**Hand-over after the visit: small robot arm for a mobile base**

The customer is a specialist maker of open-hardware teaching robots, selling through dealers. They want a small servo-driven robot arm with a gripper, supplied with a new perforated top deck for their round mobile base. University labs will use it to pick up light blocks found by a depth camera. Users assemble it from a kit with hand tools, and dealers stock single spare parts.

Volume: 200 a year.

**What it must do**
- Handle a 50 g payload: hold it steadily with the fingers pointing down 100 mm from the arm's turning axis, and for a few seconds anywhere further out.
- Set a block on the deck, fingers pointing straight down, out to 190 mm from that axis.
- Grip blocks 20 to 40 mm wide, and open to at least 45 mm.
- Turn at least 130° each way.
- Report every joint's angle to the software.
- Let the user cut power to the drives by hand.

**What it must fit**
- The base has four M4 threaded posts. From the deck's centre they stand at x = -72 and 51 mm, y = ±132 mm; the front is -x.
- Accessories use M4 holes on a 19.05 mm grid, 11 by 7, centred on the deck. The remaining holes follow the base's hole drawing.
- With the arm upright, everything, leads included, stays inside a 380 mm circle about the deck's centre. The deck ends within 150 mm of the centre at the front.
- No more than 8 mm may hang under the deck, apart from leads at the rim.
- Upright, the arm stays below 470 mm above the deck, so that the robot parks under a bench.
- Arm, deck and electronics together weigh under 1 kg.
- The base supplies 12 V at up to 5 A on two loose wires. Students will swap them, and that must do no harm. Commands come by USB.

Use is indoors and dry.

---

## What 50 g means at the shoulder

The payload weighs 0.5 N, so the arm mostly lifts itself. I estimate 88 g for each link with the servo at its end, and 110 g for the hand. Stretched level, the shoulder carries 88 g at 77 mm, 88 g at 183 mm, 110 g at 259 mm and 50 g at 315 mm. That makes 0.66 N m.

With the fingers down on the deck 100 mm out, the same masses sit at 24, 82 and 100 mm and ask 0.25 N m. At 190 mm they ask 0.50 N m. So the brief describes two duties: a steady one near the axis and a short one further out.

## Five equal servos on one bus

I choose the Dynamixel AX-12A for all five axes: 1.5 N m at stall, 354°/s unloaded and 54.6 g. Its 254:1 gearbox, driver and potentiometer are inside. I rate it at a fifth of stall, 0.3 N m, for steady work. One type also means one spare for a dealer to stock.

Plain hobby servos lose. They report no angle, and each needs its own lead back to the controller, so four leads would cross the turning axis. The bus passes one three-wire lead from servo to servo.

The other layout puts the elbow and wrist servos at the base and drives the joints through rods. At 190 mm that removes 0.14 N m from the shoulder and leaves 0.36 N m, still above the steady rating. It adds rods and pivots without changing the duty, so each servo sits at its own joint.

| Axis | Needs | Servo gives |
|---|---|---|
| Yaw | 0.12 N m, to reach 90°/s in 0.2 s at full stretch | 0.3 steady, 1.5 stall |
| Shoulder | 0.25 N m steady, 0.66 briefly | same |
| Elbow | 0.33 N m at full stretch | same |
| Wrist | 0.10 N m, hand level | same |
| Gripper | 0.05 N m for a 0.8 N pinch | same |

## Link length, from the deck upward

The shoulder axis is 94.5 mm above the deck, and the fingertips are 112.5 mm from the wrist. With the fingers down on the deck, the wrist is therefore 18 mm above the shoulder.

The servo maker's Bioloid frames give a link of 52.5 + 41.5 = 94 mm. Two of those reach √(188² − 18²) = 187 mm, just short of 190 mm. One 4 mm spacer in each link would reach 195 mm with the arm almost straight. I fit three, which gives 106 mm links and 211 mm of reach, and the elbow stays bent by about 50° at 190 mm. Upright, the tips stand 94.5 + 212 + 112.5 = 419 mm above the deck.

The frames are bought ABS mouldings. At 200 arms a year there is no case for tooling our own. Four M2 x 18 screws clamp bracket, spacers and cradle into one link.

## Holding the joints square

At the shoulder, elbow, wrist and gripper, a fork grips the servo on both sides. One ear is screwed to the horn. The other carries an acetal washer that turns on a 6.2 mm acetal bush screwed to the servo's back.

Yaw has no such partner. Its output bearing, about 6 mm long, takes the whole tipping moment: 0.66 N m over 6 mm is a couple of at least 110 N. A separate turntable bearing would relieve it, but would add height and parts. Some rock at the fingertips stays open: it is to be measured at full stretch before release, and if the fingers miss blocks, the turntable bearing must go in.

## A pedestal, because nothing may hang below

The yaw servo is 35 mm deep behind its mounting face. Sunk through a 5 mm deck it would hang 30 mm below, against the 8 mm allowed. It hangs instead under a raised plate on four 48 mm posts, which leaves 13 mm beneath it for its leads.

The posts stand on the accessory grid, 38.1 x 57.15 mm apart. They are 9.5 mm aluminium hexagon, sawn and tapped M4 at both ends.

The base plate is 4 mm thick. The horn stands 5 mm above the servo's mounting face, so the turning cradle passes 1 mm over the plate. Its corners sweep a 22.7 mm radius. The two plate screws inside that circle are sunk; the other heads lie outside it.

## One finger swings, one stays

Two sliding jaws would stay parallel, but need guides and a linkage. I fix one finger to the gripper servo's tail and swing the other on its horn.

The finger roots sit on faces 68 mm apart, and each finger cranks 19 mm inward. That leaves 30 mm between them when parallel. They open to 52 mm at 20° and meet at 26° the other way. The price is that a 20 mm block is held with the moving finger tilted about 8.5°.

The steady pinch at the tips is 0.3 N m / 67 mm = 4.5 N. Holding 0.5 N between two faces at a friction of 0.3 takes 0.8 N.

The wrist's cradle sits 16 mm off centre. This brings the middle of the parallel jaws to within 1 mm of the arm's plane; centred, they would be 15 mm off.

## Printed, cut and bought

Fingers, base plate and controller box are ABS filament prints. A few hundred of each a year doesn't repay moulds, and a lab can print its own spare. The fingers are printed on edge, so that bending runs along the layers. The plate is printed with its servo seat on the bed, and the box floor down.

The deck is 5 mm MDF, laser cut in one pass with its 116 holes, then painted. It is 315 mm across, with a flat 133 mm from the centre at the front.

## Power and leads

Five stalled servos would draw 7.5 A, more than the base supplies. I estimate 2.1 A at work. The board carries a 5 A fuse at the inlet and a 3 A fuse for the bus, which matches the plugs' rating. A slide switch cuts all five drives, and the board is to block swapped supply wires. These small parts of the board are specified but not drawn. A serial adapter takes the USB lead.

Five leads link the controller and servos in a chain. The yaw lead hangs in a long loop beside the plate. The shoulder and elbow leads loop between the fork's ears and leave through the bracket's corner window. A cable tie through two deck holes holds the supply wires.

## Building it and getting back in

The yaw servo gets its two plugs first, then its plate, posts and cradle. This pedestal is bolted to the deck from below. The box and board follow, then each link is built on the bench and slid over its servo. The lead from elbow to wrist goes in before the wrist's fork. The gripper follows, then the remaining leads and the USB adapter.

M2 nuts are pinched in their pockets, so they stay put while a user turns the arm over. The tools are small cross-head and flat drivers, a 2.5 mm key, spanners for 7 and 9.5 mm flats, and cutters for the cable tie. The yaw servo's plugs face the deck and come out only with the pedestal off.

## Check against the brief

- **50 g held steadily at 100 mm:** met by estimate, 0.25 N m against 0.3.
- **50 g further out for a few seconds:** torque is met, at most 0.66 N m against 1.5 at stall. Heating, holding time and the yaw bearing under this load are to be tested.
- **Fingers down at 190 mm:** met, 211 mm, except where the controller box stands, 112.5 to 193.5 mm straight behind the axis. The buyer is still to be asked whether it may take that place.
- **Blocks of 20 to 40 mm, 45 mm opening:** the opening is met, 0 to 52 mm at the tips. The hold on a 40 mm block, with the moving finger splayed, is to be tested.
- **Turning 130° each way:** the drive turns 150°. The slack of the yaw lead at both ends is to be tested.
- **Joint angles reported:** met at the servos, 1,024 steps over 300°.
- **Commands by USB:** provided for by the serial adapter. The board's processor, which passes commands on and angles back, isn't drawn yet; both must be tried with it before release.
- **Drives cut by hand:** provided for by the slide switch; to be tested on the first boards. There is no brake, so the arm sags when it is used, and there is no large stop button.
- **Posts and accessory grid:** met. The pedestal and box cover part of the grid. The other 35 holes are still to be compared with the base's hole drawing.
- **380 mm circle:** met with the arm upright; the leads reach about 168 mm from the centre. The front edge is at 133 mm against 150.
- **Under the deck:** met, 4 mm at the box screws.
- **Height below 470 mm:** met, 419 mm.
- **Mass under 1 kg:** met by estimate, 845 g.
- **12 V at 5 A, and swapped wires:** provided for by the board's fuses and its blocking of reversed supply; to be tested on the first boards.
- **Hand-tool assembly:** met; the board comes soldered.
- **Indoor, dry use:** met. Nothing is sealed.

The weak spots left are the single yaw bearing, still open, the shoulder's short duty at long reach, and fingers without touch sensing.

design.py (build123d, millimetres) builds the pieces and their assembly, and ends with product, the parts list, where each made piece names the folder of its shop programs. Its other words: bodies: what moves as one, the first standing still; joins: how the copies of a body hold; joints: a tree, each at 0 in the pose drawn; flexible: thin and springy; cables: drawn only; order: each copy with the way it comes from, and how far; show: about six seconds of the product at work; stands: false if it is held, hung or bolted down; mounted: what a wall, door or bench holds; hosted: borne by the machine named in part_of; part_of: the larger machine; in_place: wound, tied or threaded where it sits; yearly: how many are made in a year; spec: the ratings, loads, sizes and flows of such a product; drives: what moves each axis; tools: tool points with their payload. Part 1 of 2:

FILE: design.py
"""Four joints and a pinch gripper on five bus servos, with its deck and controller."""
import math
from functools import cache

from build123d import *


YAW, SHOULDER, ELBOW, WRIST, JAW = 6, 15.5, -39, -92, -4
YAW_LIMIT, SHOULDER_LIMIT, ELBOW_LIMIT, WRIST_LIMIT, JAW_OPEN, JAW_SHUT = 150, 120, 135, 100, -20, 26

# Servo, Dynamixel AX-12A: output along +Y, body toward -Z
SERVO_HALF = 16  # to the lugs' faces and edges
BODY_HALF, BODY_CORNER = 12.3, 4.5
SERVO_NOSE, SERVO_TAIL, TAIL_RELIEF = 11.5, 38.5, 1.5
BOSS_FACE, BOSS_HALF, BOSS_END = 19, 9.8, 32.3
HORN_D, HORN_FACE, HORN_GAP = 22, 21, 0.2
PITCH = 8  # hole grid of servos and brackets
LUG_T, LUG_ROW, LUG_FIRST, LUG_END = 2, 13.5, 6.5, 36
LUG_ZS = [-LUG_FIRST - k * PITCH for k in range(4)]
IDLER_DEPTH = 7
PLUG_X, PLUG_Z, PLUG_SEAT = 5, -14.5, 8.5
PLUG_W, PLUG_T, PLUG_H, PLUG_RIM_W, PLUG_RIM_H = 8.9, 3.9, 8.5, 9.9, 2.3  # Molex 5264 plug
PLUG_KEY, PLUG_GRIP = 0.8, 0.04
PLUG_CAVITY, CRIMP_DEPTH = (2.1, 2.6), 2  # a wire is free from its crimp on
BUS_PITCH, WIRE_D = 2.5, 1.4
WIRE_BEND = 3 * WIRE_D

# Fasteners
M2_CLOSE, M2_HEAD_BORE, M2_NUT_T, M2_GRIP = 2.1, 4.4, 1.6, 1.5
NUT_POCKET, NUT_PINCH, NUT_LEAD_IN = 4.2, 3.96, 0.3  # servos and frames pinch their M2 nuts, which stay in any way up
M4_CLEAR = 4.3
WIDE_WASHER_D, WIDE_WASHER_BORE, WIDE_WASHER_T = 8.7, 2.4, 0.8  # ASME B18.22.1 type B wide, no. 2

# Brackets: the servo maker's Bioloid frames
DRAFT, SEAT_DRAFT = 1, 0.55
HORN_HOLES = [(PITCH, 0), (0, PITCH), (-PITCH, 0), (0, -PITCH)]
SQUARE_HOLES = [(x, y) for x in (-PITCH, PITCH) for y in (-PITCH, PITCH)]
OUTER_HOLES = [(x, 2 * y) for x, y in SQUARE_HOLES]
CENTRE_HOLE = 8
WALL = 3
EAR_FACE, EAR_R, EAR_EDGE = HORN_FACE + WALL, 11, 0.5
U_CHAMFER, U_INNER_CHAMFER, U_ROOT_R = 6, 4, 2
LONG_U, LONG_HALF, LONG_KNEE = 52.5, 14.2, 24
SHORT_U, SHORT_HALF, SHORT_KNEE = 26.5, 13, 12
LONG_WINDOW, SHORT_WINDOW = 10.4, 9.6  # a bus plug passes the long bracket's
WINDOW_Y, WINDOW_DROP, WINDOW_DRAFT = 16.8, 7.5, 3
WEB_POCKET = WALL - M2_GRIP
RAIL_H, RAIL_HALF, RAIL_PLAY = 1, 17.5, 0.2
RIM_W, RIB_X, RIB_W, RIB_H = 1.6, 5.8, 0.6, 1.2
FRAME_HALF = 12.5  # half the width of cradle and spacer
TAB_FACE, TAB_H, TAB_SHOULDER, TAB_TOP, TAB_INNER = 19, 9, 5.5, (6.2, 9.5), 3.6
TAB_PLAY, TAB_LEAD_IN = 0.05, 0.5
TONGUE_HALF, TONGUE_H = 2.4, 6
TAB_HOLE = WALL + SERVO_TAIL - LUG_END
CRADLE_TO_AXIS = WALL + SERVO_TAIL
SPACER_T, SPACERS, SPACER_SIDE, SPACER_END, SPACER_POCKET = 4, 3, 14.5, 7.8, 1.8
LINK = LONG_U + SPACERS * SPACER_T + CRADLE_TO_AXIS
SPACER_END_HOLE, SPACER_END_DEPTH = 2.2, 3
BUSH_CAP_D, BUSH_CAP_T, BUSH_HEAD_BORE, BUSH_HEAD_DEPTH = 10.5, 2.4, 5.8, 1.6
BUSH_D, BUSH_PLAY, BUSH_BORE, LEAD_IN = 6.2, 0.2, 3.2, 0.3
IDLER_WASHER_D, IDLER_WASHER_T, COLLAR_D, COLLAR_H = 12, 1.8, CENTRE_HOLE + 0.04, 2.8

# Gripper
HAND_OFFSET = -2 * PITCH  # the wrist's cradle sits two holes off centre
SIDE_SEAT = (LUG_ZS[1] + LUG_ZS[3]) / 2  # where that cradle takes the gripper servo
FINGER_W, FINGER_T, FINGER_CRANK = 38, 3.2, 19
FINGER_HEEL, FINGER_BENDS, FINGER_TIP = -12.5, (14, 41), 67  # along its outer face
FINGER_TIP_R, FINGER_HEEL_R, PRINTED_M2 = 3, 1.5, 2.4

DECK_Z, DECK_T, DECK_D, DECK_FLAT = 7, 5, 315, 133
DECK_TOP = DECK_Z + DECK_T
GRID, GRID_COUNT = 19.05, (11, 7)
DECK_AT = (5 * GRID - 2, GRID / 2)  # its centre, from the yaw axis
STRIP, STRIP_COUNT, STRIP_Y = 12.7, (7, 2), 131.5
POST_HOLES = [(x, y) for x in (-72, 51) for y in (-132, 132)]
LONE_HOLES = [(-110, 0), *((x, way * y) for x, y in ((-110, 100), (0, 98), (100, 95)) for way in (-1, 1))]

# Base
STANDOFF_AF, STANDOFF_L, STANDOFF_CHAMFER = 9.5, 48, 0.5
STANDOFF_DRILL, STANDOFF_DRILL_DEPTH, STANDOFF_TAP_DEPTH = 3.3, 13, 10
STANDOFFS = [(DECK_AT[0] + i * GRID, DECK_AT[1] + j * GRID) for i in (-5, -3) for j in (-2, 1)]
PLATE_X, PLATE_HALF, PLATE_T, PLATE_CORNERS = (-27, 45), 38, 4, (12, 6)
PLATE_PLAY, PLATE_SINK = 0.4, 2
PLATE_Z = DECK_TOP + STANDOFF_L
PLATE_SCREWS = [(-z, y) for z in LUG_ZS[2:] for y in (-LUG_ROW, LUG_ROW)]
PLATE_SUNK_SCREWS = [(LUG_FIRST, y) for y in (-LUG_ROW, LUG_ROW)]

# Controller
BOX, BOX_H, BOX_WALL, BOX_AT = 81, 37, 3, (153, 11.5)
BOX_SCREWS = [(DECK_AT[0] + i * GRID - BOX_AT[0], DECK_AT[1] + j * GRID - BOX_AT[1]) for i, j in ((2, -1), (4, 1))]
BOX_BOSS_D, BOX_BOSS_H, BOX_PILOT = 7, 6, 2.3
INLET_W, INLET_H = 10, 6
BOARD, BOARD_T, BOARD_CORNER, BOARD_HOLE, BOARD_SCREW_PITCH = 71, 1.6, 2, 3.5, 63
BOARD_Z = BOX_WALL + BOX_BOSS_H
SOCKETS_AT = [(x, 21) for x in (2, 8.5, 15)]
SOCKET_FLOOR, SOCKET_H, SOCKET_WALL, SOCKET_OFFSET, SOCKET_DRILL = 1, 5.9, 0.5, 0.65, 0.85  # Molex 5267 socket
HEADER_AT, HEADER_PITCH, HEADER_PINS, HEADER_PIN, HEADER_DRILL = (-10, 25), 2.54, 6, 0.64, 1
TERMINAL_AT, TERMINAL_PITCH, TERMINAL_DRILL, TERMINAL_D, TERMINAL_ENTRY = (21, 31), 5, 1.3, 7.8, 3.5
PIN_TAIL = 3
SUPPLY_WIRE = 1.8  # 20 AWG
TIE_AT, TIE_W, TIE_T = (DECK_AT[0] + 4.5 * GRID, DECK_AT[1] + 3 * GRID), 2.5, 1  # strain relief behind the box
ADAPTER_W, ADAPTER_H, ADAPTER_Y = 18, 24, 2
USB_W, USB_T, USB_IN, USB_CORD = 7, 3, 6, 3.5  # mini-B plug

LOW = (Align.CENTER, Align.CENTER, Align.MIN)
HIGH = (Align.CENTER, Align.CENTER, Align.MAX)
LEAN, SEAT_LEAN = math.tan(math.radians(DRAFT)), math.tan(math.radians(SEAT_DRAFT))


def across(y):
    """The plane at y whose sketch has X to the right and Z up; it extrudes toward -Y."""
    return Plane.XZ.offset(-y)


def both_sides(half):
    """A closed outline from its half on +X."""
    return [*half, *((-x, y) for x, y in reversed(half))]


# ---------------------------------------------------------------- bought frames
@cache
def nut_pocket(depth):
    """The room of a nut's pocket, its floor on z = 0. Three pairs of ribs pinch the nut's flats and leave room for a screw's head."""
    rib = 0.3
    with BuildPart() as pocket:
        with BuildSketch():
            RegularPolygon(NUT_POCKET / 2, 6, major_radius=False)
            with PolarLocations(NUT_PINCH / 2 + rib, 3, 90), GridLocations(0, 1.4, 1, 2):
                Circle(rib, mode=Mode.SUBTRACT)
        extrude(amount=depth - NUT_LEAD_IN)
        with BuildSketch(Plane.XY.offset(depth - NUT_LEAD_IN)):
            RegularPolygon(NUT_POCKET / 2, 6, major_radius=False)
        extrude(amount=NUT_LEAD_IN, taper=-45)
    return pocket.part


def cable_windows(length, width):
    """The room of the windows in both corners of a fork."""
    with BuildPart() as windows:
        with BuildSketch(Plane.XY.offset(length - WINDOW_DROP)):
            with GridLocations(0, 2 * WINDOW_Y + 10, 1, 2):
                Rectangle(width, 10)
        extrude(amount=WINDOW_DROP + 1, taper=-WINDOW_DRAFT)
    return windows.part


def u_bracket(length, half, knee, window, small_holes, nuts, ribbed):
    """A fork about the Y axis, its web's face at z = length."""
    shoulder, web = length - U_CHAMFER, length - WALL
    knee_half, top_half = half - (web - knee) * LEAN, half - WALL * LEAN
    reach = math.hypot(knee_half, knee)
    touch = math.atan2(knee, knee_half) - math.acos(EAR_R / reach)
    tangent = (EAR_R * math.cos(touch), EAR_R * math.sin(touch))
    windows, pocket = cable_windows(length, window), nut_pocket(WEB_POCKET)
    with BuildPart() as bracket:
        with BuildSketch(across(0)):
            with BuildLine():
                Polyline(both_sides([tangent, (knee_half, knee), (half, web), (top_half, length)]))
                ThreePointArc(tangent, (0, -EAR_R), (-tangent[0], tangent[1]))
            make_face()
        extrude(amount=EAR_FACE, both=True)
        with BuildSketch(Plane.YZ):
            Polygon(*both_sides([(EAR_FACE + 1, -EAR_R - 1), (EAR_FACE + 1, shoulder - 1), (EAR_FACE - U_CHAMFER, length)]), align=None)
        extrude(amount=half + 1, both=True, mode=Mode.INTERSECT)
        # the room between the ears, whose edges are broken on both faces
        with BuildSketch(Plane.YZ) as room:
            Polygon(*both_sides([(HORN_FACE, -EAR_R - 1), (HORN_FACE, web - U_INNER_CHAMFER), (HORN_FACE - U_INNER_CHAMFER, web)]), align=None)
            fillet(room.vertices().group_by(Axis.Y)[1], U_ROOT_R)
        extrude(amount=half + 1, both=True, mode=Mode.SUBTRACT)
        edges = bracket.faces().filter_by(Plane.XZ).edges()
        chamfer([e for e in edges if e.center().Z < (shoulder - 0.1 if abs(e.center().Y) > HORN_FACE + 1 else web - U_INNER_CHAMFER - 1)], EAR_EDGE)
        if ribbed:
            # ribs that grow from the ears toward the web
            for x, width, foot in ((RIB_X, RIB_W, 2 * PITCH), (knee_half - 2 * EAR_EDGE - RIM_W / 2, RIM_W, knee)):
                for place in GridLocations(2 * x, 2 * HORN_FACE, 2, 2).local_locations:
                    with BuildSketch(Plane.XY.offset(foot)), Locations(place):
                        Rectangle(width, 0.2)
                    with BuildSketch(Plane.XY.offset(web - 1)), Locations(place):
                        Rectangle(width + 2 * (web - foot) * LEAN, 2 * RIB_H)
                    loft()
            # rails that locate the first spacer
            with BuildSketch(Plane.XY.offset(length)):
                with GridLocations(top_half + FRAME_HALF + RAIL_PLAY, 0, 2, 1):
                    Rectangle(top_half - FRAME_HALF - RAIL_PLAY, 2 * RAIL_HALF)
            extrude(amount=RAIL_H)
        add(windows, mode=Mode.SUBTRACT)
        # ears: bush hole, horn screws, spare holes
        with BuildSketch(across(0)):
            Circle(CENTRE_HOLE / 2)
            with Locations(*HORN_HOLES):
                Circle(M2_CLOSE / 2)
            with Locations(*[(x, z) for x in (-PITCH, PITCH) for z in small_holes]):
                Circle(1)
        extrude(amount=EAR_FACE, both=True, mode=Mode.SUBTRACT)
        with BuildSketch(across(EAR_FACE), across(-HORN_FACE - M2_GRIP)):
            with Locations(*HORN_HOLES):
                Circle(M2_HEAD_BORE / 2)
        extrude(amount=WALL - M2_GRIP, mode=Mode.SUBTRACT)
        # web: the hole grid, with nut pockets underneath
        with BuildSketch(Plane.XY.offset(length)):
            Circle(CENTRE_HOLE / 2)
            with Locations(*HORN_HOLES, *SQUARE_HOLES, *OUTER_HOLES):
                Circle(M2_CLOSE / 2)
        extrude(amount=-WALL - U_INNER_CHAMFER, mode=Mode.SUBTRACT)
        with BuildSketch(Plane.XY.offset(web)):
            with Locations(*nuts):
                RegularPolygon(NUT_POCKET / 2 + NUT_LEAD_IN, 6, major_radius=False)
        extrude(amount=-U_INNER_CHAMFER, mode=Mode.SUBTRACT)
        with Locations(*(Location((x, y, web + WEB_POCKET), (180, 0, 0)) for x, y in nuts)):
            add(pocket, mode=Mode.SUBTRACT)
    return bracket.part


@cache
def make_long_bracket():
    return u_bracket(LONG_U, LONG_HALF, LONG_KNEE, LONG_WINDOW, (2 * PITCH, 4 * PITCH), SQUARE_HOLES, True)


@cache
def make_short_bracket():
    return u_bracket(SHORT_U, SHORT_HALF, SHORT_KNEE, SHORT_WINDOW, (2 * PITCH,), SQUARE_HOLES + OUTER_HOLES, False)


def cradle_seat():
    """Half the room between a cradle's tabs, as (y, z) from the floor up to the lead-in."""
    inside, knee = SERVO_HALF + TAB_PLAY, TAB_H - TAB_LEAD_IN
    mouth = inside + (knee - WALL) * SEAT_LEAN
    return [(inside, WALL), (mouth, knee), (mouth + TAB_LEAD_IN, TAB_H)]


@cache
def make_cradle():
    """A shallow seat for a servo's end or side; its back lies on z = 0."""
    inside, pocket = SERVO_HALF + TAB_PLAY, nut_pocket(WEB_POCKET)
    tab = [(TAB_INNER, 0), (FRAME_HALF, 0), (FRAME_HALF - TAB_SHOULDER * LEAN, TAB_SHOULDER), (TAB_TOP[1], TAB_H), (TAB_TOP[0], TAB_H), (TAB_INNER + TONGUE_H * LEAN, TONGUE_H)]
    with BuildPart() as cradle:
        with BuildSketch(across(0)):
            Polygon(*tab, align=None)
            mirror(about=Plane.YZ)
            Polygon(*both_sides([(TONGUE_HALF, 0), (TONGUE_HALF - TONGUE_H * LEAN, TONGUE_H)]), align=None)
        extrude(amount=TAB_FACE, both=True)
        with BuildSketch(Plane.YZ):
            Polygon(*both_sides(cradle_seat()), align=None)
        extrude(amount=FRAME_HALF, both=True, mode=Mode.SUBTRACT)
        Box(2 * PITCH, 2 * inside, WALL, align=LOW)
        # tab screws
        with BuildSketch(across(0)):
            with Locations((-PITCH, TAB_HOLE), (PITCH, TAB_HOLE)):
                Circle(M2_CLOSE / 2)
        extrude(amount=TAB_FACE, both=True, mode=Mode.SUBTRACT)
        with BuildSketch(across(TAB_FACE), across(-inside - M2_GRIP)):
            with Locations((-PITCH, TAB_HOLE), (PITCH, TAB_HOLE)):
                Circle(M2_HEAD_BORE / 2)
        extrude(amount=TAB_FACE - inside - M2_GRIP, mode=Mode.SUBTRACT)
        # floor: the hole grid, with pockets for heads and nuts
        with BuildSketch():
            Circle(CENTRE_HOLE / 2)
            with Locations(*HORN_HOLES, *SQUARE_HOLES):
                Circle(M2_CLOSE / 2)
        extrude(amount=WALL, mode=Mode.SUBTRACT)
        with BuildSketch(Plane.XY.offset(M2_GRIP)):
            with Locations(*HORN_HOLES):
                Circle(M2_HEAD_BORE / 2)
        extrude(amount=WALL, mode=Mode.SUBTRACT)
        with Locations(*(Location((x, y, M2_GRIP), (0, 0, 30)) for x, y in SQUARE_HOLES)):
            add(pocket, mode=Mode.SUBTRACT)
    return cradle.part


@cache
def make_spacer():
    with BuildPart() as spacer:
        with BuildSketch():
            Polygon(*both_sides([(SPACER_END, -TAB_FACE), (FRAME_HALF, -SPACER_SIDE), (FRAME_HALF, SPACER_SIDE), (SPACER_END, TAB_FACE)]), align=None)
        extrude(amount=SPACER_T, taper=DRAFT)
        with BuildSketch():
            Circle(CENTRE_HOLE / 2)
            with Locations(*HORN_HOLES, *SQUARE_HOLES):
                Circle(M2_CLOSE / 2)
        extrude(amount=SPACER_T, mode=Mode.SUBTRACT)
        # nut pockets and coring, solid where the link screws clamp
        with BuildSketch(Plane.XY.offset(SPACER_T)):
            with Locations(*HORN_HOLES):
                RegularPolygon(NUT_POCKET / 2, 6, major_radius=False, rotation=30)
            with GridLocations(0, 27, 1, 2):
                RectangleRounded(2 * PITCH, 3, 1)
        extrude(amount=-SPACER_POCKET, taper=DRAFT, mode=Mode.SUBTRACT)
        # two holes in each end
        with BuildSketch(across(TAB_FACE), across(SPACER_END_DEPTH - TAB_FACE)):
            with Locations((0, SPACER_T / 2)), GridLocations(PITCH, 0, 2, 1):
                Circle(SPACER_END_HOLE / 2)
        extrude(amount=SPACER_END_DEPTH, mode=Mode.SUBTRACT)
        # notches along the sides and over the tongues
        with BuildSketch(Plane.XY.offset(SPACER_T)):
            with GridLocations(2 * FRAME_HALF, PITCH, 2, 4):
                Rectangle(2.4, 1.4)
            with GridLocations(0, 2 * TAB_FACE, 1, 2):
                Rectangle(2 * TONGUE_HALF, 3)
        extrude(amount=-0.8, mode=Mode.SUBTRACT)
    return spacer.part


BUSH_NECK = EAR_FACE + BUSH_PLAY - BOSS_FACE
BUSH_SEAT = BUSH_NECK + BUSH_CAP_T - BUSH_HEAD_DEPTH


@cache
def make_idler_bush():
    """Its foot, on z = 0, is clamped to the servo's back; the washer in the ear turns on its neck."""
    with BuildPart() as bush:
        Cylinder(BUSH_D / 2, BUSH_NECK, align=LOW)
        with Locations((0, 0, BUSH_NECK)):
            Cylinder(BUSH_CAP_D / 2, BUSH_CAP_T, align=LOW)
        chamfer(bush.edges().sort_by(Axis.Z)[0], LEAD_IN)
        fillet(bush.edges().sort_by(Axis.Z)[-1], 0.8)
        with Locations((0, 0, BUSH_NECK + BUSH_CAP_T)):
            CounterBoreHole(BUSH_BORE / 2, BUSH_HEAD_BORE / 2, BUSH_HEAD_DEPTH)
    return bush.part


@cache
def make_idler_washer():
    """Its shoulder, on z = 0, lies on the ear's inner face, and its collar is pressed into the ear's hole."""
    with BuildPart() as washer:
        Cylinder(IDLER_WASHER_D / 2, IDLER_WASHER_T, align=HIGH)
        Cylinder(COLLAR_D / 2, COLLAR_H, align=LOW)
        Hole((BUSH_D + BUSH_PLAY) / 2)
        rims = washer.edges().filter_by(GeomType.CIRCLE).group_by(Axis.Z)
        chamfer(rims[0] + rims[-1], LEAD_IN)
    return washer.part


# ---------------------------------------------------------------- printed pieces
@cache
def make_finger():
    """A cranked strip of one thickness along X; the inside of its root lies on z = 0."""
    mitre = FINGER_T * math.tan(math.atan2(FINGER_CRANK, FINGER_BENDS[1] - FINGER_BENDS[0]) / 2)
    outer = [(FINGER_HEEL, FINGER_T), (FINGER_BENDS[0], FINGER_T), (FINGER_BENDS[1], FINGER_T - FINGER_CRANK), (FINGER_TIP, FINGER_T - FINGER_CRANK)]
    inner = [(FINGER_HEEL, 0), (FINGER_BENDS[0] - mitre, 0), (FINGER_BENDS[1] - mitre, -FINGER_CRANK), (FINGER_TIP, -FINGER_CRANK)]
    with BuildPart() as finger:
        with BuildSketch(across(0)):
            Polygon(*inner, *reversed(outer), align=None)
        extrude(amount=FINGER_W / 2, both=True)
        corners = finger.edges().filter_by(Axis.Z).group_by(Axis.X)
        fillet(corners[-1], FINGER_TIP_R)
        fillet(finger.edges().filter_by(Axis.Z).group_by(Axis.X)[0], FINGER_HEEL_R)
        with Locations(*[(x, y, FINGER_T) for x, y in SQUARE_HOLES]):
            Hole(PRINTED_M2 / 2, FINGER_T)
    return finger.part


@cache
def make_base_plate():
    """The yaw axis is its Z axis; the servo hangs under it and looks up through the window."""
    with BuildPart() as plate:
        with BuildSketch() as shape:
            with Locations((sum(PLATE_X) / 2, 0)):
                Rectangle(PLATE_X[1] - PLATE_X[0], 2 * PLATE_HALF)
            fillet(shape.vertices().group_by(Axis.X)[0], PLATE_CORNERS[0])
            fillet(shape.vertices().group_by(Axis.X)[-1], PLATE_CORNERS[1])
            Circle(HORN_D / 2 + PLATE_PLAY, mode=Mode.SUBTRACT)
            Rectangle(BOSS_END + PLATE_PLAY, 2 * (BOSS_HALF + PLATE_PLAY), align=(Align.MIN, Align.CENTER), mode=Mode.SUBTRACT)
        extrude(amount=PLATE_T)
        with Locations(Plane.XY.offset(PLATE_T)):
            with Locations(*STANDOFFS):
                Hole(M4_CLEAR / 2 + 0.1)
            with Locations(*PLATE_SCREWS):
                Hole(PRINTED_M2 / 2)
            with Locations(*PLATE_SUNK_SCREWS):
                CounterBoreHole(PRINTED_M2 / 2, M2_HEAD_BORE / 2, PLATE_SINK)
    return plate.part


@cache
def make_controller_box():
    with BuildPart() as box:
        Box(BOX, BOX, BOX_H, align=LOW)
        fillet(box.edges().filter_by(Axis.Z), 0.8)
        with Locations((0, 0, BOX_WALL)):
            Box(BOX - 2 * BOX_WALL, BOX - 2 * BOX_WALL, BOX_H, align=LOW, mode=Mode.SUBTRACT)
        with GridLocations(BOARD_SCREW_PITCH, BOARD_SCREW_PITCH, 2, 2):
            Cylinder(BOX_BOSS_D / 2, BOARD_Z, align=LOW)
            Cylinder(BOX_PILOT / 2, BOARD_Z, align=LOW, mode=Mode.SUBTRACT)
        with Locations(*BOX_SCREWS):
            Cylinder(M4_CLEAR / 2 + 0.1, BOX_WALL, align=LOW, mode=Mode.SUBTRACT)
        # inlet of the supply wires, behind the terminal
        with BuildSketch(across(BOX / 2)):
            with Locations((TERMINAL_AT[0], BOARD_Z + BOARD_T + TERMINAL_ENTRY)):
                RectangleRounded(INLET_W, INLET_H, 2)
        extrude(amount=BOX_WALL, mode=Mode.SUBTRACT)
    return box.part


# ---------------------------------------------------------------- cut pieces
def deck_holes():
    grid = [p.position for p in GridLocations(GRID, GRID, *GRID_COUNT).local_locations]
    strips = [p.position + Vector(0, y) for y in (-STRIP_Y, STRIP_Y) for p in GridLocations(STRIP, STRIP, *STRIP_COUNT).local_locations]
    return [(p.X, p.Y) for p in grid + strips] + LONE_HOLES + POST_HOLES


@cache
def make_deck():
    holes = deck_holes()
    with BuildPart() as deck:
        with BuildSketch():
            Circle(DECK_D / 2)
            with Locations((-DECK_FLAT, 0)):
                Rectangle(DECK_D, DECK_D, align=(Align.MAX, Align.CENTER), mode=Mode.SUBTRACT)
            with Locations(*holes):
                Circle(M4_CLEAR / 2, mode=Mode.SUBTRACT)
        extrude(amount=DECK_T)
    return deck.part


@cache
def make_standoff():
    point = STANDOFF_DRILL / 2 / math.tan(math.radians(59))
    corner = STANDOFF_AF / math.sqrt(3)
    with BuildPart() as standoff:
        with BuildSketch():
            RegularPolygon(STANDOFF_AF / 2, 6, major_radius=False)
        extrude(amount=STANDOFF_L)
        # each end: a tapped hole with a lead-in, and the corners broken
        with BuildSketch(Plane.XZ, Plane((0, 0, STANDOFF_L), x_dir=(1, 0, 0), z_dir=(0, 1, 0))):
            Polygon((0, 0), (2.2, 0), (2, 0.2), (2, STANDOFF_TAP_DEPTH), (STANDOFF_DRILL / 2, STANDOFF_TAP_DEPTH),
                    (STANDOFF_DRILL / 2, STANDOFF_DRILL_DEPTH), (0, STANDOFF_DRILL_DEPTH + point), align=None)
            Polygon((corner - STANDOFF_CHAMFER, 0), (corner + 1, 0), (corner + 1, STANDOFF_CHAMFER + 1), align=None)
        revolve(axis=Axis.Z, mode=Mode.SUBTRACT)
    return standoff.part


@cache
def make_controller_board():
    with BuildPart() as board:
        with BuildSketch():
            RectangleRounded(BOARD, BOARD, BOARD_CORNER)
            with GridLocations(BOARD_SCREW_PITCH, BOARD_SCREW_PITCH, 2, 2):
                Circle(BOARD_HOLE / 2, mode=Mode.SUBTRACT)
            with Locations(*SOCKETS_AT), GridLocations(0, BUS_PITCH, 1, 3):
                Circle(SOCKET_DRILL / 2, mode=Mode.SUBTRACT)
            with Locations(HEADER_AT), GridLocations(HEADER_PITCH, 0, HEADER_PINS, 1):
                Circle(HEADER_DRILL / 2, mode=Mode.SUBTRACT)
            with Locations(TERMINAL_AT), GridLocations(TERMINAL_PITCH, 0, 2, 1):
                Circle(TERMINAL_DRILL / 2, mode=Mode.SUBTRACT)
        extrude(amount=BOARD_T)
    return board.part


# ---------------------------------------------------------------- bought units
SIDE_LUGS = [(x, z) for x in (-LUG_ROW, LUG_ROW) for z in LUG_ZS]
END_LUGS = [(-PITCH, -LUG_END), (PITCH, -LUG_END)]
NUT_FACE = SERVO_HALF - LUG_T


def plug_outline(grip=0):
    """A bus plug's nose, or its socket. Ground is at -X, 12 V in the middle and data at +X."""
    x, y = (PLUG_W - grip) / 2, (PLUG_T - grip) / 2
    return both_sides([(x, -y), (x, y - PLUG_KEY), (x - PLUG_KEY, y)])


@cache
def make_servo_case():
    tail = SERVO_TAIL - TAIL_RELIEF
    mouth = [(0, NUT_PINCH / 2), (0.9, NUT_PINCH / 2), (3, NUT_PINCH / 2 + 2 * NUT_LEAD_IN)]
    with BuildPart() as case:
        with BuildSketch(across(0)) as body:
            with Locations((0, -tail)):
                Rectangle(2 * BODY_HALF, SERVO_NOSE + tail, align=(Align.CENTER, Align.MIN))
            fillet(body.vertices().group_by(Axis.Y)[-1], BODY_CORNER)
        extrude(amount=SERVO_HALF, both=True)
        # seams between the three sections of the case
        with BuildSketch(across(10.5), across(-10.5)):
            add(body.sketch_local)
            offset(amount=-0.25, mode=Mode.SUBTRACT)
        extrude(amount=0.15, both=True, mode=Mode.SUBTRACT)
        # lugs round both faces, and the gussets that trap their nuts
        with BuildSketch(across(SERVO_HALF), across(-NUT_FACE)):
            for x, z in SIDE_LUGS:
                with Locations(Location((math.copysign(BODY_HALF - 1, x), z), -90 if x > 0 else 90)):
                    Polygon(*both_sides([(4, 0), (4, 2.5), (3, SERVO_HALF - BODY_HALF + 1)]), align=None)
            for x, z in END_LUGS:
                with Locations(Location((x, 1 - tail), 180)):
                    Polygon(*both_sides([(4.3, 0), (4.3, 1), (3, TAIL_RELIEF + 1)]), align=None)
        extrude(amount=LUG_T)
        with BuildSketch(Plane.XY.offset(LUG_ZS[0] + 3)):
            Polygon((BODY_HALF - 1, NUT_FACE - 3), (BODY_HALF, NUT_FACE - 3), (LUG_ROW + 1.2, NUT_FACE - 1.6), (LUG_ROW + 1.2, NUT_FACE), (BODY_HALF - 1, NUT_FACE), align=None)
            mirror(about=Plane.YZ)
            mirror(about=Plane.XZ)
        extrude(amount=LUG_ZS[-1] - LUG_ZS[0] - 6)
        with BuildSketch(Plane.XY.offset(-tail)):
            with GridLocations(2 * PITCH, 2 * NUT_FACE - 2, 2, 2):
                Rectangle(6, 2)
        extrude(amount=-TAIL_RELIEF)
        # raised face under the horn, and the raised back round the idler, the sockets and the cable channel
        with BuildSketch(across(SERVO_HALF)):
            Rectangle(2 * BOSS_HALF, BOSS_END, align=(Align.CENTER, Align.MAX))
            Circle(HORN_D / 2 + 0.4, mode=Mode.SUBTRACT)
        extrude(amount=SERVO_HALF - BOSS_FACE)
        with BuildSketch(across(BOSS_FACE)):
            with Locations((0, -24)):
                RectangleRounded(17, 7, 0.5)
        extrude(amount=0.2, mode=Mode.SUBTRACT)
        with BuildSketch(across(-SERVO_HALF)):
            RectangleRounded(2 * BODY_HALF - 1.6, 2 * SERVO_NOSE - 1.6, BODY_CORNER - 0.8)
            with Locations((-6.2, -27), (6.2, -27)):
                RectangleRounded(7.2, 7.5, 1)
        extrude(amount=BOSS_FACE - SERVO_HALF, taper=10)
        # case screws, and the lamp's window in the channel
        with BuildSketch(across(-SERVO_HALF)):
            with GridLocations(PITCH, 0, 3, 1), Locations((0, -20)):
                Circle(1.8)
            with Locations((0, -25)):
                Rectangle(3, 6)
        extrude(amount=0.6)
        # the sockets, in a shallow well that takes the plugs' rims
        with BuildSketch(across(PLUG_RIM_H - PLUG_SEAT - PLUG_H + 0.2)):
            with Locations((0, PLUG_Z)):
                Rectangle(2 * PLUG_X + PLUG_RIM_W + 1, PLUG_T + 2)
        extrude(amount=PLUG_RIM_H, mode=Mode.SUBTRACT)
        with BuildSketch(across(-PLUG_SEAT)):
            with Locations((-PLUG_X, PLUG_Z), (PLUG_X, PLUG_Z)):
                Polygon(*plug_outline(PLUG_GRIP), align=None)
        extrude(amount=PLUG_H, mode=Mode.SUBTRACT)
        # a slot for each nut, flared at its mouth
        with BuildSketch(across(NUT_FACE), across(2 - NUT_FACE)):
            with Locations(*(Location(p, 0 if p[0] > 0 else 180) for p in SIDE_LUGS), *(Location(p, -90) for p in END_LUGS)):
                RegularPolygon(NUT_PINCH / 2, 6, major_radius=False)
                Polygon(*((x, side * y) for side in (-1, 1) for x, y in mouth[::-side]), align=None)
        extrude(amount=2, mode=Mode.SUBTRACT)
        with BuildSketch(across(SERVO_HALF), across(5.5 - SERVO_HALF)):
            with Locations(*SIDE_LUGS, *END_LUGS):
                Circle(1.1)
        extrude(amount=5.5, mode=Mode.SUBTRACT)
        # the idler's M3 thread and the output's plain bearing
        with Locations(across(-BOSS_FACE)):
            Hole(1.5, IDLER_DEPTH)
        with BuildSketch(across(SERVO_HALF)):
            Circle(4.05)
        extrude(amount=6, mode=Mode.SUBTRACT)
    return case.part


@cache
def make_servo_output():
    with BuildPart() as horn:
        with BuildSketch(across(HORN_FACE)):
            Circle(HORN_D / 2)
            with Locations(*HORN_HOLES):
                Circle(1, mode=Mode.SUBTRACT)
        extrude(amount=HORN_FACE - SERVO_HALF - HORN_GAP)
        with BuildSketch(across(HORN_FACE)):
            Circle(4)
        extrude(amount=HORN_FACE - SERVO_HALF + 5.95)
        # the sunk head of the horn's own screw
        with BuildSketch(across(HORN_FACE)):
            Circle(3.2)
            Circle(2.7, mode=Mode.SUBTRACT)
            Rectangle(3, 0.7)
            Rectangle(0.7, 3)
        extrude(amount=1.2, mode=Mode.SUBTRACT)
    return horn.part


@cache
def make_bus_plug():
    with BuildPart() as plug:
        with BuildSketch():
            Polygon(*plug_outline(), align=None)
        extrude(amount=PLUG_H)
        with Locations((0, 0, PLUG_H)):
            Box(PLUG_RIM_W, PLUG_T, PLUG_RIM_H, align=HIGH)
        with Locations((0, 0, PLUG_H)), GridLocations(BUS_PITCH, 0, 3, 1):
            Box(*PLUG_CAVITY, CRIMP_DEPTH, align=HIGH, mode=Mode.SUBTRACT)
    return plug.part


@cache
def make_bus_socket():
    with BuildPart() as socket:
        with Locations((0, SOCKET_OFFSET)):
            Box(PLUG_W + 2 * SOCKET_WALL, PLUG_T + 2 * SOCKET_WALL, SOCKET_H, align=LOW)
        with BuildSketch(Plane.XY.offset(SOCKET_FLOOR)), Locations((0, SOCKET_OFFSET)):
            Polygon(*plug_outline(PLUG_GRIP), align=None)
        extrude(amount=SOCKET_H, mode=Mode.SUBTRACT)
        with GridLocations(BUS_PITCH, 0, 3, 1):
            Cylinder(0.35, PIN_TAIL, align=HIGH)
    return socket.part


@cache
def make_serial_header():
    with BuildPart() as header:
        Box(HEADER_PINS * HEADER_PITCH, HEADER_PITCH, HEADER_PITCH, align=LOW)
        with Locations((0, 0, -PIN_TAIL)), GridLocations(HEADER_PITCH, 0, HEADER_PINS, 1):
            Box(HEADER_PIN, HEADER_PIN, PIN_TAIL + HEADER_PITCH + 6, align=LOW)
    return header.part


@cache
def make_power_terminal():
    with BuildPart() as terminal:
        with BuildSketch(Plane.YZ):
            Polygon(*both_sides([(TERMINAL_D / 2, 0), (TERMINAL_D / 2, 6.5), (2.5, 10)]), align=None)
        extrude(amount=TERMINAL_PITCH, both=True)
        with GridLocations(TERMINAL_PITCH, 0, 2, 1):
            Cylinder(0.5, PIN_TAIL, align=HIGH)
        with Locations((0, 0, 10)), GridLocations(TERMINAL_PITCH, 0, 2, 1):
            Hole(1.8, 1.5)
        with Locations(across(TERMINAL_D / 2)), Locations((0, TERMINAL_ENTRY)), GridLocations(TERMINAL_PITCH, 0, 2, 1):
            Box(2.8, 3, 4, align=HIGH, mode=Mode.SUBTRACT, rotation=(180, 0, 0))
    return terminal.part


USB_Y = ADAPTER_Y + BOARD_T / 2 + USB_T / 2 + 0.5


@cache
def make_serial_adapter():
    """A small board that stands on its six-way socket, with a mini-B socket at the top."""
    with BuildPart() as adapter:
        Box(HEADER_PINS * HEADER_PITCH, HEADER_PITCH, 8.5, align=LOW)
        with GridLocations(HEADER_PITCH, 0, HEADER_PINS, 1):
            Box(HEADER_PIN - PLUG_GRIP, HEADER_PIN - PLUG_GRIP, 7, align=LOW, mode=Mode.SUBTRACT)
        with Locations((0, ADAPTER_Y, 2)):
            Box(ADAPTER_W, BOARD_T, ADAPTER_H - 2, align=LOW)
        with Locations((0, ADAPTER_Y - BOARD_T, 15)):
            Box(5.3, 1.8, 10)
        with Locations((3, USB_Y, ADAPTER_H)):
            Box(USB_W + 1, USB_T + 1, 9, align=HIGH)
            Box(USB_W - PLUG_GRIP, USB_T - PLUG_GRIP, USB_IN, align=HIGH, mode=Mode.SUBTRACT)
    return adapter.part


USB_OUT = (0, 15, 8)


@cache
def make_usb_plug():
    with BuildPart() as plug:
        Box(10, 10, 12, align=LOW)
        fillet(plug.edges(), 1.2)
        Box(USB_W, USB_T, USB_IN, align=HIGH)
        with Locations(across(USB_OUT[1])), Locations((0, USB_OUT[2])):
            Cone(2.6, 4, USB_OUT[1] - 4, align=LOW)
    return plug.part


@cache
def make_cable_tie():
    """Drawn tight through two holes of the deck, whose top is z = 0, and over the supply wires."""
    leg = GRID / 2 - math.sqrt(M4_CLEAR ** 2 - TIE_W ** 2) / 2
    with BuildPart() as tie:
        with BuildSketch(across(0)):
            inner = Polygon(*both_sides([(leg, -DECK_T), (leg, 0.4), (SUPPLY_WIRE, SUPPLY_WIRE)]), align=None, mode=Mode.PRIVATE)
            add(offset(inner, TIE_T, mode=Mode.PRIVATE))
            add(inner, mode=Mode.SUBTRACT)
        extrude(amount=TIE_W / 2, both=True)
        with Locations((0, 0, -DECK_T)):
            Box(4.5, 4.5, 3.5, align=HIGH)
    return tie.part


@cache
def pan_screw(d, length, head_d, head_h):
    with BuildPart() as screw:
        Cylinder(head_d / 2, head_h, align=LOW)
        fillet(screw.edges().sort_by(Axis.Z)[-1], 0.5 * head_h)
        Cylinder(d / 2, length, align=HIGH)
        with BuildSketch(Plane.XY.offset(head_h)):
            Rectangle(0.55 * head_d, 0.14 * head_d)
            Rectangle(0.14 * head_d, 0.55 * head_d)
        extrude(amount=-0.6 * head_h, mode=Mode.SUBTRACT)
    return screw.part


@cache
def button_screw(d, length, head_d, head_h, key):
    with BuildPart() as screw:
        with BuildSketch(Plane.XZ):
            with BuildLine():
                Polyline((0.2 * head_d, head_h), (0, head_h), (0, -length), (d / 2, -length), (d / 2, 0), (head_d / 2, 0), (head_d / 2, 0.3))
                RadiusArc((head_d / 2, 0.3), (0.2 * head_d, head_h), -head_d / 2)
            make_face()
        revolve(axis=Axis.Z)
        with BuildSketch(Plane.XY.offset(head_h)):
            RegularPolygon(key / 2, 6, major_radius=False)
        extrude(amount=-0.6 * head_h, mode=Mode.SUBTRACT)
    return screw.part


@cache
def nut(d, flats, height):
    with BuildPart() as part:
        with BuildSketch():
            RegularPolygon(flats / 2, 6, major_radius=False)
            Circle(d / 2, mode=Mode.SUBTRACT)
        extrude(amount=height)
    return part.part


@cache
def make_wide_washer():
    with BuildPart() as washer:
        Cylinder(WIDE_WASHER_D / 2, WIDE_WASHER_T, align=LOW)
        Hole(WIDE_WASHER_BORE / 2)
    return washer.part


# ---------------------------------------------------------------- places
FLIP, TO_FRONT, TO_BACK = Rot(180, 0, 0), Rot(-90, 0, 0), Rot(90, 0, 0)  # the last two turn +Z to a servo's horn side and to its back
deck_at = Pos(*DECK_AT, DECK_Z)
plate_at = Pos(0, 0, PLATE_Z)
box_at = Pos(*BOX_AT, DECK_TOP)
board_at = box_at * Pos(0, 0, BOARD_Z)
board_top = board_at * Pos(0, 0, BOARD_T)
sockets_at = [board_top * Pos(*p) * Rot(0, 0, -90) for p in SOCKETS_AT]
adapter_at = board_top * Pos(*HEADER_AT, HEADER_PITCH)
usb_at = adapter_at * Pos(3, USB_Y, ADAPTER_H)
terminal_at = board_top * Pos(*TERMINAL_AT)

yaw_servo = Pos(0, 0, PLATE_Z - SERVO_HALF) * Rot(0, 0, -90) * TO_BACK
turret = Pos(0, 0, PLATE_Z - SERVO_HALF + HORN_FACE) * Rot(0, 0, YAW)
shoulder_servo = turret * Pos(0, 0, CRADLE_TO_AXIS)
upper_arm = shoulder_servo * Rot(0, SHOULDER, 0)
elbow_servo = upper_arm * Pos(0, 0, LINK)
forearm = elbow_servo * Rot(0, ELBOW, 0)
wrist_servo = forearm * Pos(0, 0, LINK)
hand = wrist_servo * Rot(0, WRIST, 0)
hand_cradle = hand * Pos(0, HAND_OFFSET, SHORT_U) * Rot(0, 0, 90)
gripper_servo = hand * Plane((0, HAND_OFFSET - SIDE_SEAT, SHORT_U + WALL + SERVO_HALF), x_dir=(0, 0, 1), z_dir=(0, 1, 0)).location
jaw = gripper_servo * Rot(0, JAW, 0)

servos = [yaw_servo, shoulder_servo, elbow_servo, wrist_servo, gripper_servo]
forks = [upper_arm, forearm, hand, jaw]
outputs = [turret * Pos(0, 0, -HORN_FACE) * TO_BACK, *forks]
cradles = [*(s * Pos(0, 0, -CRADLE_TO_AXIS) for s in servos[1:]), hand_cradle]
fingers = [cradles[3] * FLIP, jaw * Pos(0, 0, SHORT_U)]
HAND_HOLES = [(x, y) for x in (0, PITCH) for y in (-PITCH, PITCH)]  # of the wrist's cradle
TAB_SPOTS = [Pos(x, 0, TAB_HOLE) * side for side in (TO_FRONT, TO_BACK) for x in (-PITCH, PITCH)]

spacers = [link * Pos(0, 0, LONG_U + k * SPACER_T) for link in forks[:2] for k in range(SPACERS)]
idlers = [s * TO_BACK * Pos(0, 0, BOSS_FACE) for s in servos[1:]]
tab_screws = [c * spot * Pos(0, 0, SERVO_HALF + TAB_PLAY + M2_GRIP) for c in cradles for spot in TAB_SPOTS]
tab_nuts = [c * spot * Pos(0, 0, NUT_FACE - M2_NUT_T) * Rot(0, 0, 30) for c in cradles for spot in TAB_SPOTS]
horn_screws = [o * TO_FRONT * Pos(x, y, HORN_FACE + M2_GRIP) for o in outputs for x, y in HORN_HOLES]
link_screws = [c * Pos(x, y, M2_GRIP) for c in cradles[1:3] for x, y in SQUARE_HOLES]
link_nuts = [link * Pos(x, y, LONG_U - WALL + WEB_POCKET - M2_NUT_T) for link in forks[:2] for x, y in SQUARE_HOLES]
hand_screws = [hand_cradle * Pos(x, y, M2_GRIP) for x, y in HAND_HOLES]
hand_nuts = [hand_cradle * Pos(x, y, WEB_POCKET - WALL - M2_NUT_T) * Rot(0, 0, 30) for x, y in HAND_HOLES]
finger_washers = [f * Pos(x, y, FINGER_T) for f in fingers for x, y in SQUARE_HOLES]
finger_nuts = [*(fingers[0] * Pos(x, y, -M2_GRIP - M2_NUT_T) * Rot(0, 0, 30) for x, y in SQUARE_HOLES),
               *(fingers[1] * Pos(x, y, WEB_POCKET - WALL - M2_NUT_T) for x, y in SQUARE_HOLES)]
plate_nuts = [plate_at * Pos(x, y, -LUG_T - M2_NUT_T) * Rot(0, 0, 30) for x, y in PLATE_SCREWS + PLATE_SUNK_SCREWS]
# the bus in its order: controller, in and out of each servo, and into the gripper's socket that is clear of the wrist's cradle
plugs = [sockets_at[1] * Pos(0, SOCKET_OFFSET, SOCKET_FLOOR),
         *[s * Pos(x, -PLUG_SEAT, PLUG_Z) * TO_BACK for s in servos[:4] for x in (-PLUG_X, PLUG_X)],
         gripper_servo * Pos(PLUG_X, -PLUG_SEAT, PLUG_Z) * TO_BACK]


def point(frame, x=0, y=0, z=0):
    return [round(v, 3) for v in (frame * Pos(x, y, z)).position]


def way(frame, x, y, z):
    return [round(v, 5) for v in (frame * Pos(x, y, z)).position - frame.position]

if __name__ == "__main__":
    m2x6, m2x8, m2x18 = (pan_screw(2, length, 4, 1.6) for length in (6, 8, 18))
    m2_nut, m4x12 = nut(2, 4, M2_NUT_T), button_screw(4, 12, 7.6, 2.2, 2.5)
    assembly = Compound(children=[
        deck_at * make_deck(),  # Deck-1
        *[Pos(x, y, DECK_TOP) * make_standoff() for x, y in STANDOFFS],  # Standoff
        plate_at * make_base_plate(),  # Base plate-1
        *[p * make_servo_case() for p in servos],  # Servo case
        *[p * make_servo_output() for p in outputs],  # Servo output
        *[p * make_cradle() for p in cradles],  # Cradle
        *[p * make_long_bracket() for p in forks[:2]],  # Long bracket
        *[p * make_short_bracket() for p in forks[2:]],  # Short bracket
        *[p * make_spacer() for p in spacers],  # Spacer
        *[p * make_idler_bush() for p in idlers],  # Idler bush
        *[p * TO_BACK * Pos(0, 0, HORN_FACE) * make_idler_washer() for p in forks],  # Idler washer
        *[p * make_finger() for p in fingers],  # Finger
        box_at * make_controller_box(),  # Controller box-1
        board_at * make_controller_board(),  # Controller board-1
        *[p * make_bus_socket() for p in sockets_at],  # Bus socket
        board_top * Pos(*HEADER_AT) * make_serial_header(),  # Serial header-1
        terminal_at * make_power_terminal(),  # Power terminal-1
        adapter_at * make_serial_adapter(),  # Serial adapter-1
        usb_at * make_usb_plug(),  # USB plug-1
        *[p * make_bus_plug() for p in plugs],  # Bus plug
        Pos(*TIE_AT, DECK_TOP) * make_cable_tie(),  # Cable tie-1
        *[p * m2x6 for p in horn_screws],  # Horn screw
        *[p * m2x6 for p in tab_screws],  # Tab screw
        *[p * m2_nut for p in tab_nuts],  # Tab nut
        *[p * m2x18 for p in link_screws],  # Link screw
        *[p * m2_nut for p in link_nuts],  # Link nut
        *[p * m2x6 for p in hand_screws],  # Wrist screw
        *[p * m2_nut for p in hand_nuts],  # Wrist nut
        *[p * Pos(0, 0, WIDE_WASHER_T) * m2x8 for p in finger_washers],  # Finger screw
        *[p * make_wide_washer() for p in finger_washers],  # Finger washer
        *[p * m2_nut for p in finger_nuts],  # Finger nut
        *[p * Pos(0, 0, BUSH_SEAT) * pan_screw(3, 10, 5.6, 2.4) for p in idlers],  # Idler screw
        *[plate_at * Pos(x, y, PLATE_T) * m2x8 for x, y in PLATE_SCREWS],  # Plate screw
        *[plate_at * Pos(x, y, PLATE_T - PLATE_SINK) * m2x6 for x, y in PLATE_SUNK_SCREWS],  # Sunk plate screw
        *[p * m2_nut for p in plate_nuts],  # Plate nut
        *[plate_at * Pos(x, y, PLATE_T) * m4x12 for x, y in STANDOFFS],  # Standoff screw
        *[Pos(x, y, DECK_Z) * FLIP * m4x12 for x, y in STANDOFFS],  # Standoff screw
        *[deck_at * Pos(x, y, DECK_T) * m4x12 for x, y in POST_HOLES],  # Deck screw
        *[box_at * Pos(x, y, BOX_WALL) * m4x12 for x, y in BOX_SCREWS],  # Box screw
        *[box_at * Pos(x, y, -DECK_T) * FLIP * nut(4, 7, 3.2) for x, y in BOX_SCREWS],  # Box nut
        *[board_top * p * pan_screw(2.9, 9.5, 5.5, 2.4) for p in GridLocations(BOARD_SCREW_PITCH, BOARD_SCREW_PITCH, 2, 2).local_locations],  # Board screw
    ])


# ---------------------------------------------------------------- the product
def copies(name, first, count=1):
    return [f"{name}-{first + k}" for k in range(count)]


def four(name, k):
    """The k-th set of four, from 0."""
    return copies(name, 4 * k + 1, 4)


def put(names, frame, direction, travel=15):
    return {"put": names, "from": way(frame, *direction), "travel": travel}


WORLD = Location()
UP, DOWN, FRONT, BACK = (0, 0, 1), (0, 0, -1), (0, 1, 0), (0, -1, 0)


def servo_steps(k, *seats):
    """Servo k (from 0) with the nuts for the cradles that it sits in."""
    return [{"put": [f"Servo case-{k + 1}", f"Servo output-{k + 1}"]}, *(put(four("Tab nut", c), cradles[c], DOWN) for c in seats)]


def plug_steps(*numbers):
    return [put([f"Bus plug-{k}"], servos[k // 2 - 1], BACK) for k in numbers]


def tab_steps(c):
    return [put(four("Tab screw", c)[:2], cradles[c], FRONT), put(four("Tab screw", c)[2:], cradles[c], BACK)]


def bracket_steps(k, name, *nuts):
    """Fork k (from 0) takes its washer and nuts while it is bare."""
    return [{"put": [name]}, put([f"Idler washer-{k + 1}"], forks[k], FRONT, 8), put([*nuts], forks[k], DOWN, 8)]


def fork_steps(k, group):
    """The fork slides over its servo; horn screws, then bush and idler screw."""
    return [put([group], forks[k], UP, 45), put(four("Horn screw", k + 1), forks[k], FRONT),
            put([f"Idler bush-{k + 1}"], forks[k], BACK), put([f"Idler screw-{k + 1}"], forks[k], BACK)]


def link_steps(k):
    return [*bracket_steps(k, f"Long bracket-{k + 1}", *four("Link nut", k)), *(put([name], forks[k], UP) for name in copies("Spacer", SPACERS * k + 1, SPACERS)),
            put([f"Cradle-{k + 2}"], forks[k], UP), put(four("Link screw", k), forks[k], UP, 30)]


def finger_steps(k):
    return [put([f"Finger-{k + 1}"], fingers[k], UP, 30), put(four("Finger washer", k), fingers[k], UP), put(four("Finger screw", k), fingers[k], UP)]


def seated(k):
    """All that is fast to servo k (from 1, the shoulder) and its end cradle."""
    return [f"Servo case-{k + 1}", f"Cradle-{k}", *four("Tab screw", k - 1), *four("Tab nut", k - 1), f"Idler bush-{k}", f"Idler screw-{k}",
            *copies("Bus plug", 2 * k + 2, 2 if k < 4 else 1)]


def driven(k):
    return [f"Servo output-{k + 1}", *four("Horn screw", k), *([f"Idler washer-{k}"] if k else [])]


def link(k):
    return [f"Long bracket-{k + 1}", *copies("Spacer", SPACERS * k + 1, SPACERS), *four("Link screw", k), *four("Link nut", k)]


def finger(k):
    return [f"Finger-{k + 1}", *four("Finger screw", k), *four("Finger washer", k), *four("Finger nut", k)]


def cable(d, finish, stations):
    """A cable through (body, place, direction) stations; without a direction, it runs from the station before toward the one after."""
    spots, through = [Vector(station[1]) for station in stations], []
    legs = [Vector(), *((b - a).normalized() for a, b in zip(spots, spots[1:])), Vector()]
    for (body, place, *heading), before, after in zip(stations, legs, legs[1:]):
        through.append([body, place, [round(v, 3) for v in (Vector(heading[0]) if heading else before + after).normalized()]])
    return {"d": d, "finish": finish, "through": through}


def wire_end(body, plug, n, swing, sense):
    """Wire n turns over from its crimp and lies flat on the servo's back, under the fork's ear, swung from the tail toward +X; with no swing it leaves straight."""
    centre = plug * Pos(n * BUS_PITCH, 0, PLUG_H - CRIMP_DEPTH) * Rot(0, 0, swing or 0) * Pos(0, -WIRE_BEND)
    steps = [centre * Rot(turned, 0, 0) for turned in ((0,) if swing is None else (0, 45, 90))]
    return [(body, point(step, 0, WIRE_BEND), way(step, 0, 0, sense)) for step in steps[::sense]]


def lead(k, bodies, swings, route):
    """The three wires of bus lead k (from 0), each from pin to like pin; route: (body, frame, place of the middle wire, step to the next wire)."""
    return [cable(WIRE_D, "black rubber",
                  [*wire_end(bodies[0], plugs[2 * k], n, swings[0], 1),
                   *((body, point(frame, *(Vector(at) + Vector(step) * n))) for body, frame, at, step in route),
                   *wire_end(bodies[1], plugs[2 * k + 1], n, swings[1], -1)]) for n in (-1, 0, 1)]


OUT_SWING, IN_SWING = 35, 15
OVER_LUGS = ((17.5, -18.8, -22), (0, 0, 1.6))


def link_lead(k, on, moves, servo, fork, aside, loop):
    """Flat over a servo's lugs, in a loop that stays between the fork's ears, through its window, and with a half twist along the spacers."""
    rise = [((aside + 4, -12, 40), (-1.8, 0.4, -0.3)), ((aside, -19, 47.5), (-1.7, 0, 0)), ((aside, -22.3, 59), (0, -2, 0)),
            ((aside - 1, -21, 70), (1.7, 0, 0)), ((-2.5, -20.1, 79), (1.8, 0, 0))]
    return lead(k, (on, moves), (OUT_SWING, IN_SWING), [*((on, servo, *station) for station in (OVER_LUGS, *loop)), *((moves, fork, *station) for station in rise)])


on_deck = Pos(0, 0, DECK_TOP)
ENTRY_Z = BOARD_Z + BOARD_T + TERMINAL_ENTRY
JOINTS = [("yaw", "base", "turret", YAW, -YAW_LIMIT, YAW_LIMIT), ("shoulder", "turret", "upper arm", SHOULDER, -SHOULDER_LIMIT, SHOULDER_LIMIT),
          ("elbow", "upper arm", "forearm", ELBOW, -ELBOW_LIMIT, ELBOW_LIMIT), ("wrist", "forearm", "hand", WRIST, -WRIST_LIMIT, WRIST_LIMIT),
          ("gripper", "hand", "jaw", JAW, JAW_OPEN, JAW_SHUT)]


def arm(shoulder, elbow, wrist):
    """The joints' travel to those angles from straight up."""
    return {"shoulder": shoulder - SHOULDER, "elbow": elbow - ELBOW, "wrist": wrist - WRIST}


HOVER, PICK, CARRY = arm(-8, -105, -67), arm(-21, -115, -44), arm(14, -45, -55)
JAW_WIDE, JAW_GRIP = JAW_OPEN - JAW, 14 - JAW  # past first touch on the block, by what the fingers give
SERVO = "Dynamixel AX-12A bus servo, 12 V 1.5 A, 254:1 gearbox, 1.5 N m stall, with potentiometer and driver"
NUT_HOLDERS = [*((four("Tab nut", c), f"Servo case-{k}") for c, k in enumerate((2, 3, 4, 5, 5))),
               *((four("Link nut", k), f"Long bracket-{k + 1}") for k in range(2)),
               (four("Wrist nut", 0), "Short bracket-1"), (four("Finger nut", 0), "Cradle-4"), (four("Finger nut", 1), "Short bracket-2")]
GREY, GREEN = "#d9dee2 plastic", "#1f7340 plastic"


def made(folder, material, finish):
    return {"folder": folder, "material": material, "finish": finish}


def bioloid(number, material, grams):
    return {"bought": f"ROBOTIS Bioloid {number}", "finish": GREY, "material": material, "grams": grams}


def thread(d, pitch, start, end):
    return {"male": False, "d": d, "pitch": pitch, "from": start, "to": end}


product = {
    "name": "TurtleBot robot arm with gripper",
    "yearly": 200,
    "pieces": {
        "Deck": made("deck", "MDF", "#f4f4f6 paint"),
        "Standoff": {**made("standoff", "aluminium 6061-T6", "aluminium"),
                     "threads": [thread(4, 0.7, [0, 0, 0], [0, 0, STANDOFF_TAP_DEPTH]), thread(4, 0.7, [0, 0, STANDOFF_L], [0, 0, STANDOFF_L - STANDOFF_TAP_DEPTH])]},
        "Base plate": made("base_plate", "ABS", GREEN),
        "Finger": made("finger", "ABS", GREEN),
        "Controller box": made("controller_box", "ABS", GREEN),
        "Controller board": made("controller_board", "FR4", "#1c3f73 plastic"),
        "Servo case": {"bought": SERVO, "finish": "#1d1d1f plastic", "material": "PA6-GF30", "grams": 51.6,
                       "threads": [thread(3, 0.5, [0, -BOSS_FACE, 0], [0, IDLER_DEPTH - BOSS_FACE, 0])]},
        "Servo output": {"bought": SERVO, "finish": "#1d1d1f plastic", "material": "PA6-GF30", "grams": 3,
                         "threads": [thread(2, 0.4, [x, HORN_FACE, z], [x, SERVO_HALF + HORN_GAP, z]) for x, z in HORN_HOLES]},
        # frames, bushes and washers are sold for these servos, from the same catalogue
        "Long bracket": bioloid("FP04-F4 long hinge frame", "ABS", 12),
        "Short bracket": bioloid("FP04-F2 short hinge frame", "ABS", 6.5),
        "Cradle": bioloid("FP04-F3 side frame", "ABS", 3),
        "Spacer": bioloid("FP04-F10 spacer frame", "ABS", 3),
        "Idler bush": bioloid("BPF-BU bush", "acetal (POM)", 0.4),
        "Idler washer": bioloid("BPF-WA collared washer", "acetal (POM)", 0.3),
        "Bus plug": {"bought": "Molex 5264 keyed plug, 3 pins, 2.5 mm", "finish": "#eeeae0 plastic", "material": "PA6", "grams": 0.4},
        "Bus socket": {"bought": "Molex 5267 keyed socket, 3 pins, 2.5 mm", "finish": "#eeeae0 plastic", "material": "PA6", "grams": 0.4},
        "Serial header": {"bought": "pin header 1 x 6, 2.54 mm", "finish": "black plastic", "material": "PBT-GF30", "grams": 0.5},
        "Power terminal": {"bought": "screw terminal block, 2 poles, 5 mm, 10 A", "finish": "#1759c4 plastic", "material": "PA6", "grams": 2},
        "Serial adapter": {"bought": "FTDI Basic USB serial adapter module, 5 V", "finish": "#b3262b plastic", "material": "FR4", "grams": 3},
        "USB plug": {"bought": "USB mini-B angled plug, moulded on its lead", "finish": "black plastic", "material": "PVC", "grams": 3},
        "Cable tie": {"bought": "cable tie 2.5 x 100, cut short", "finish": "#eeeae0 plastic", "material": "PA6", "grams": 0.2, "flexible": True},
        "Finger washer": {"bought": "wide washer no. 2, ASME B18.22.1 type B, 2.4 x 8.7 x 0.8", "finish": "stainless steel", "material": "stainless steel 304", "grams": 0.35},
        # screws that clamp plastic are locked by a dry patch, since liquid thread lock cracks ABS
        **{name: {"bought": "ISO7045 M2x6 nylon patch"} for name in ("Horn screw", "Tab screw", "Wrist screw", "Sunk plate screw")},
        **{name: {"bought": "ISO7045 M2x8 nylon patch"} for name in ("Finger screw", "Plate screw")},
        **{name: {"bought": "ISO4032 M2"} for name in ("Tab nut", "Link nut", "Wrist nut", "Finger nut", "Plate nut")},
        **{name: {"bought": "ISO7380 M4x12 nylon patch", "finish": "blackened steel"} for name in ("Standoff screw", "Box screw")},
        "Deck screw": {"bought": "ISO7380 M4x12 nylon patch", "finish": "blackened steel", "hosted": True},
        "Link screw": {"bought": "ISO7045 M2x18 nylon patch"},
        "Idler screw": {"bought": "ISO7045 M3x10 nylon patch"},
        "Box nut": {"bought": "ISO4032 M4"},
        "Board screw": {"bought": "TAPPING 2.9x9.5"},
    },
    "bodies": {
        "base": ["Deck-1"],
        "turret": driven(0) + seated(1),
        "upper arm": driven(1) + link(0) + seated(2),
        "forearm": driven(2) + link(1) + seated(3),
        "hand": driven(3) + seated(4) + finger(0) + ["Short bracket-1", "Cradle-5", *four("Wrist screw", 0), *four("Wrist nut", 0), *four("Tab screw", 4), *four("Tab nut", 4)],
        "jaw": driven(4) + finger(1) + ["Short bracket-2"],
    },
    "joins": [
        *([name, "Controller board-1", "solder"] for name in (*copies("Bus socket", 1, 3), "Serial header-1", "Power terminal-1")),
        ["Cable tie-1", "Deck-1", "tie"],
        # plugs are held by their contacts and friction locks, and pull out by hand
        ["Serial adapter-1", "Serial header-1", "press"], ["USB plug-1", "Serial adapter-1", "press"], ["Bus plug-1", "Bus socket-2", "press"],
        *([f"Bus plug-{k}", f"Servo case-{k // 2}", "press"] for k in range(2, 11)),
        *([f"Idler washer-{k}", fork, "press"] for k, fork in enumerate(copies("Long bracket", 1, 2) + copies("Short bracket", 1, 2), 1)),
        *([name, holder, "press"] for names, holder in NUT_HOLDERS for name in names),
    ],
    # each range is a limit in the servo's memory; the planner keeps the links off each other, the box and the deck
    "joints": [{"name": name, "type": "hinge", "on": on, "moves": moves, "at": point(servo), "axis": way(servo, *FRONT), "range": [low - now, high - now]}
               for (name, on, moves, now, low, high), servo in zip(JOINTS, servos)],
    # The servo runs steadily at a fifth of its stall torque. The shoulder holds 50 g steadily to 115 mm from the yaw axis, where the arm picks;
    # further out it holds only briefly, up to 0.66 N m at full stretch (the elbow 0.33 N m). The speed is that without load.
    "drives": [{"joint": joint[0], "by": [f"Servo case-{k}", f"Servo output-{k}"], "rated": 0.3, "peak": 1.5, "speed": 354, "brake": False} for k, joint in enumerate(JOINTS, 1)],
    "tools": [{"on": "Finger-1", "at": point(fingers[0], FINGER_TIP - 10, 0, -FINGER_CRANK), "payload_kg": 0.05}],
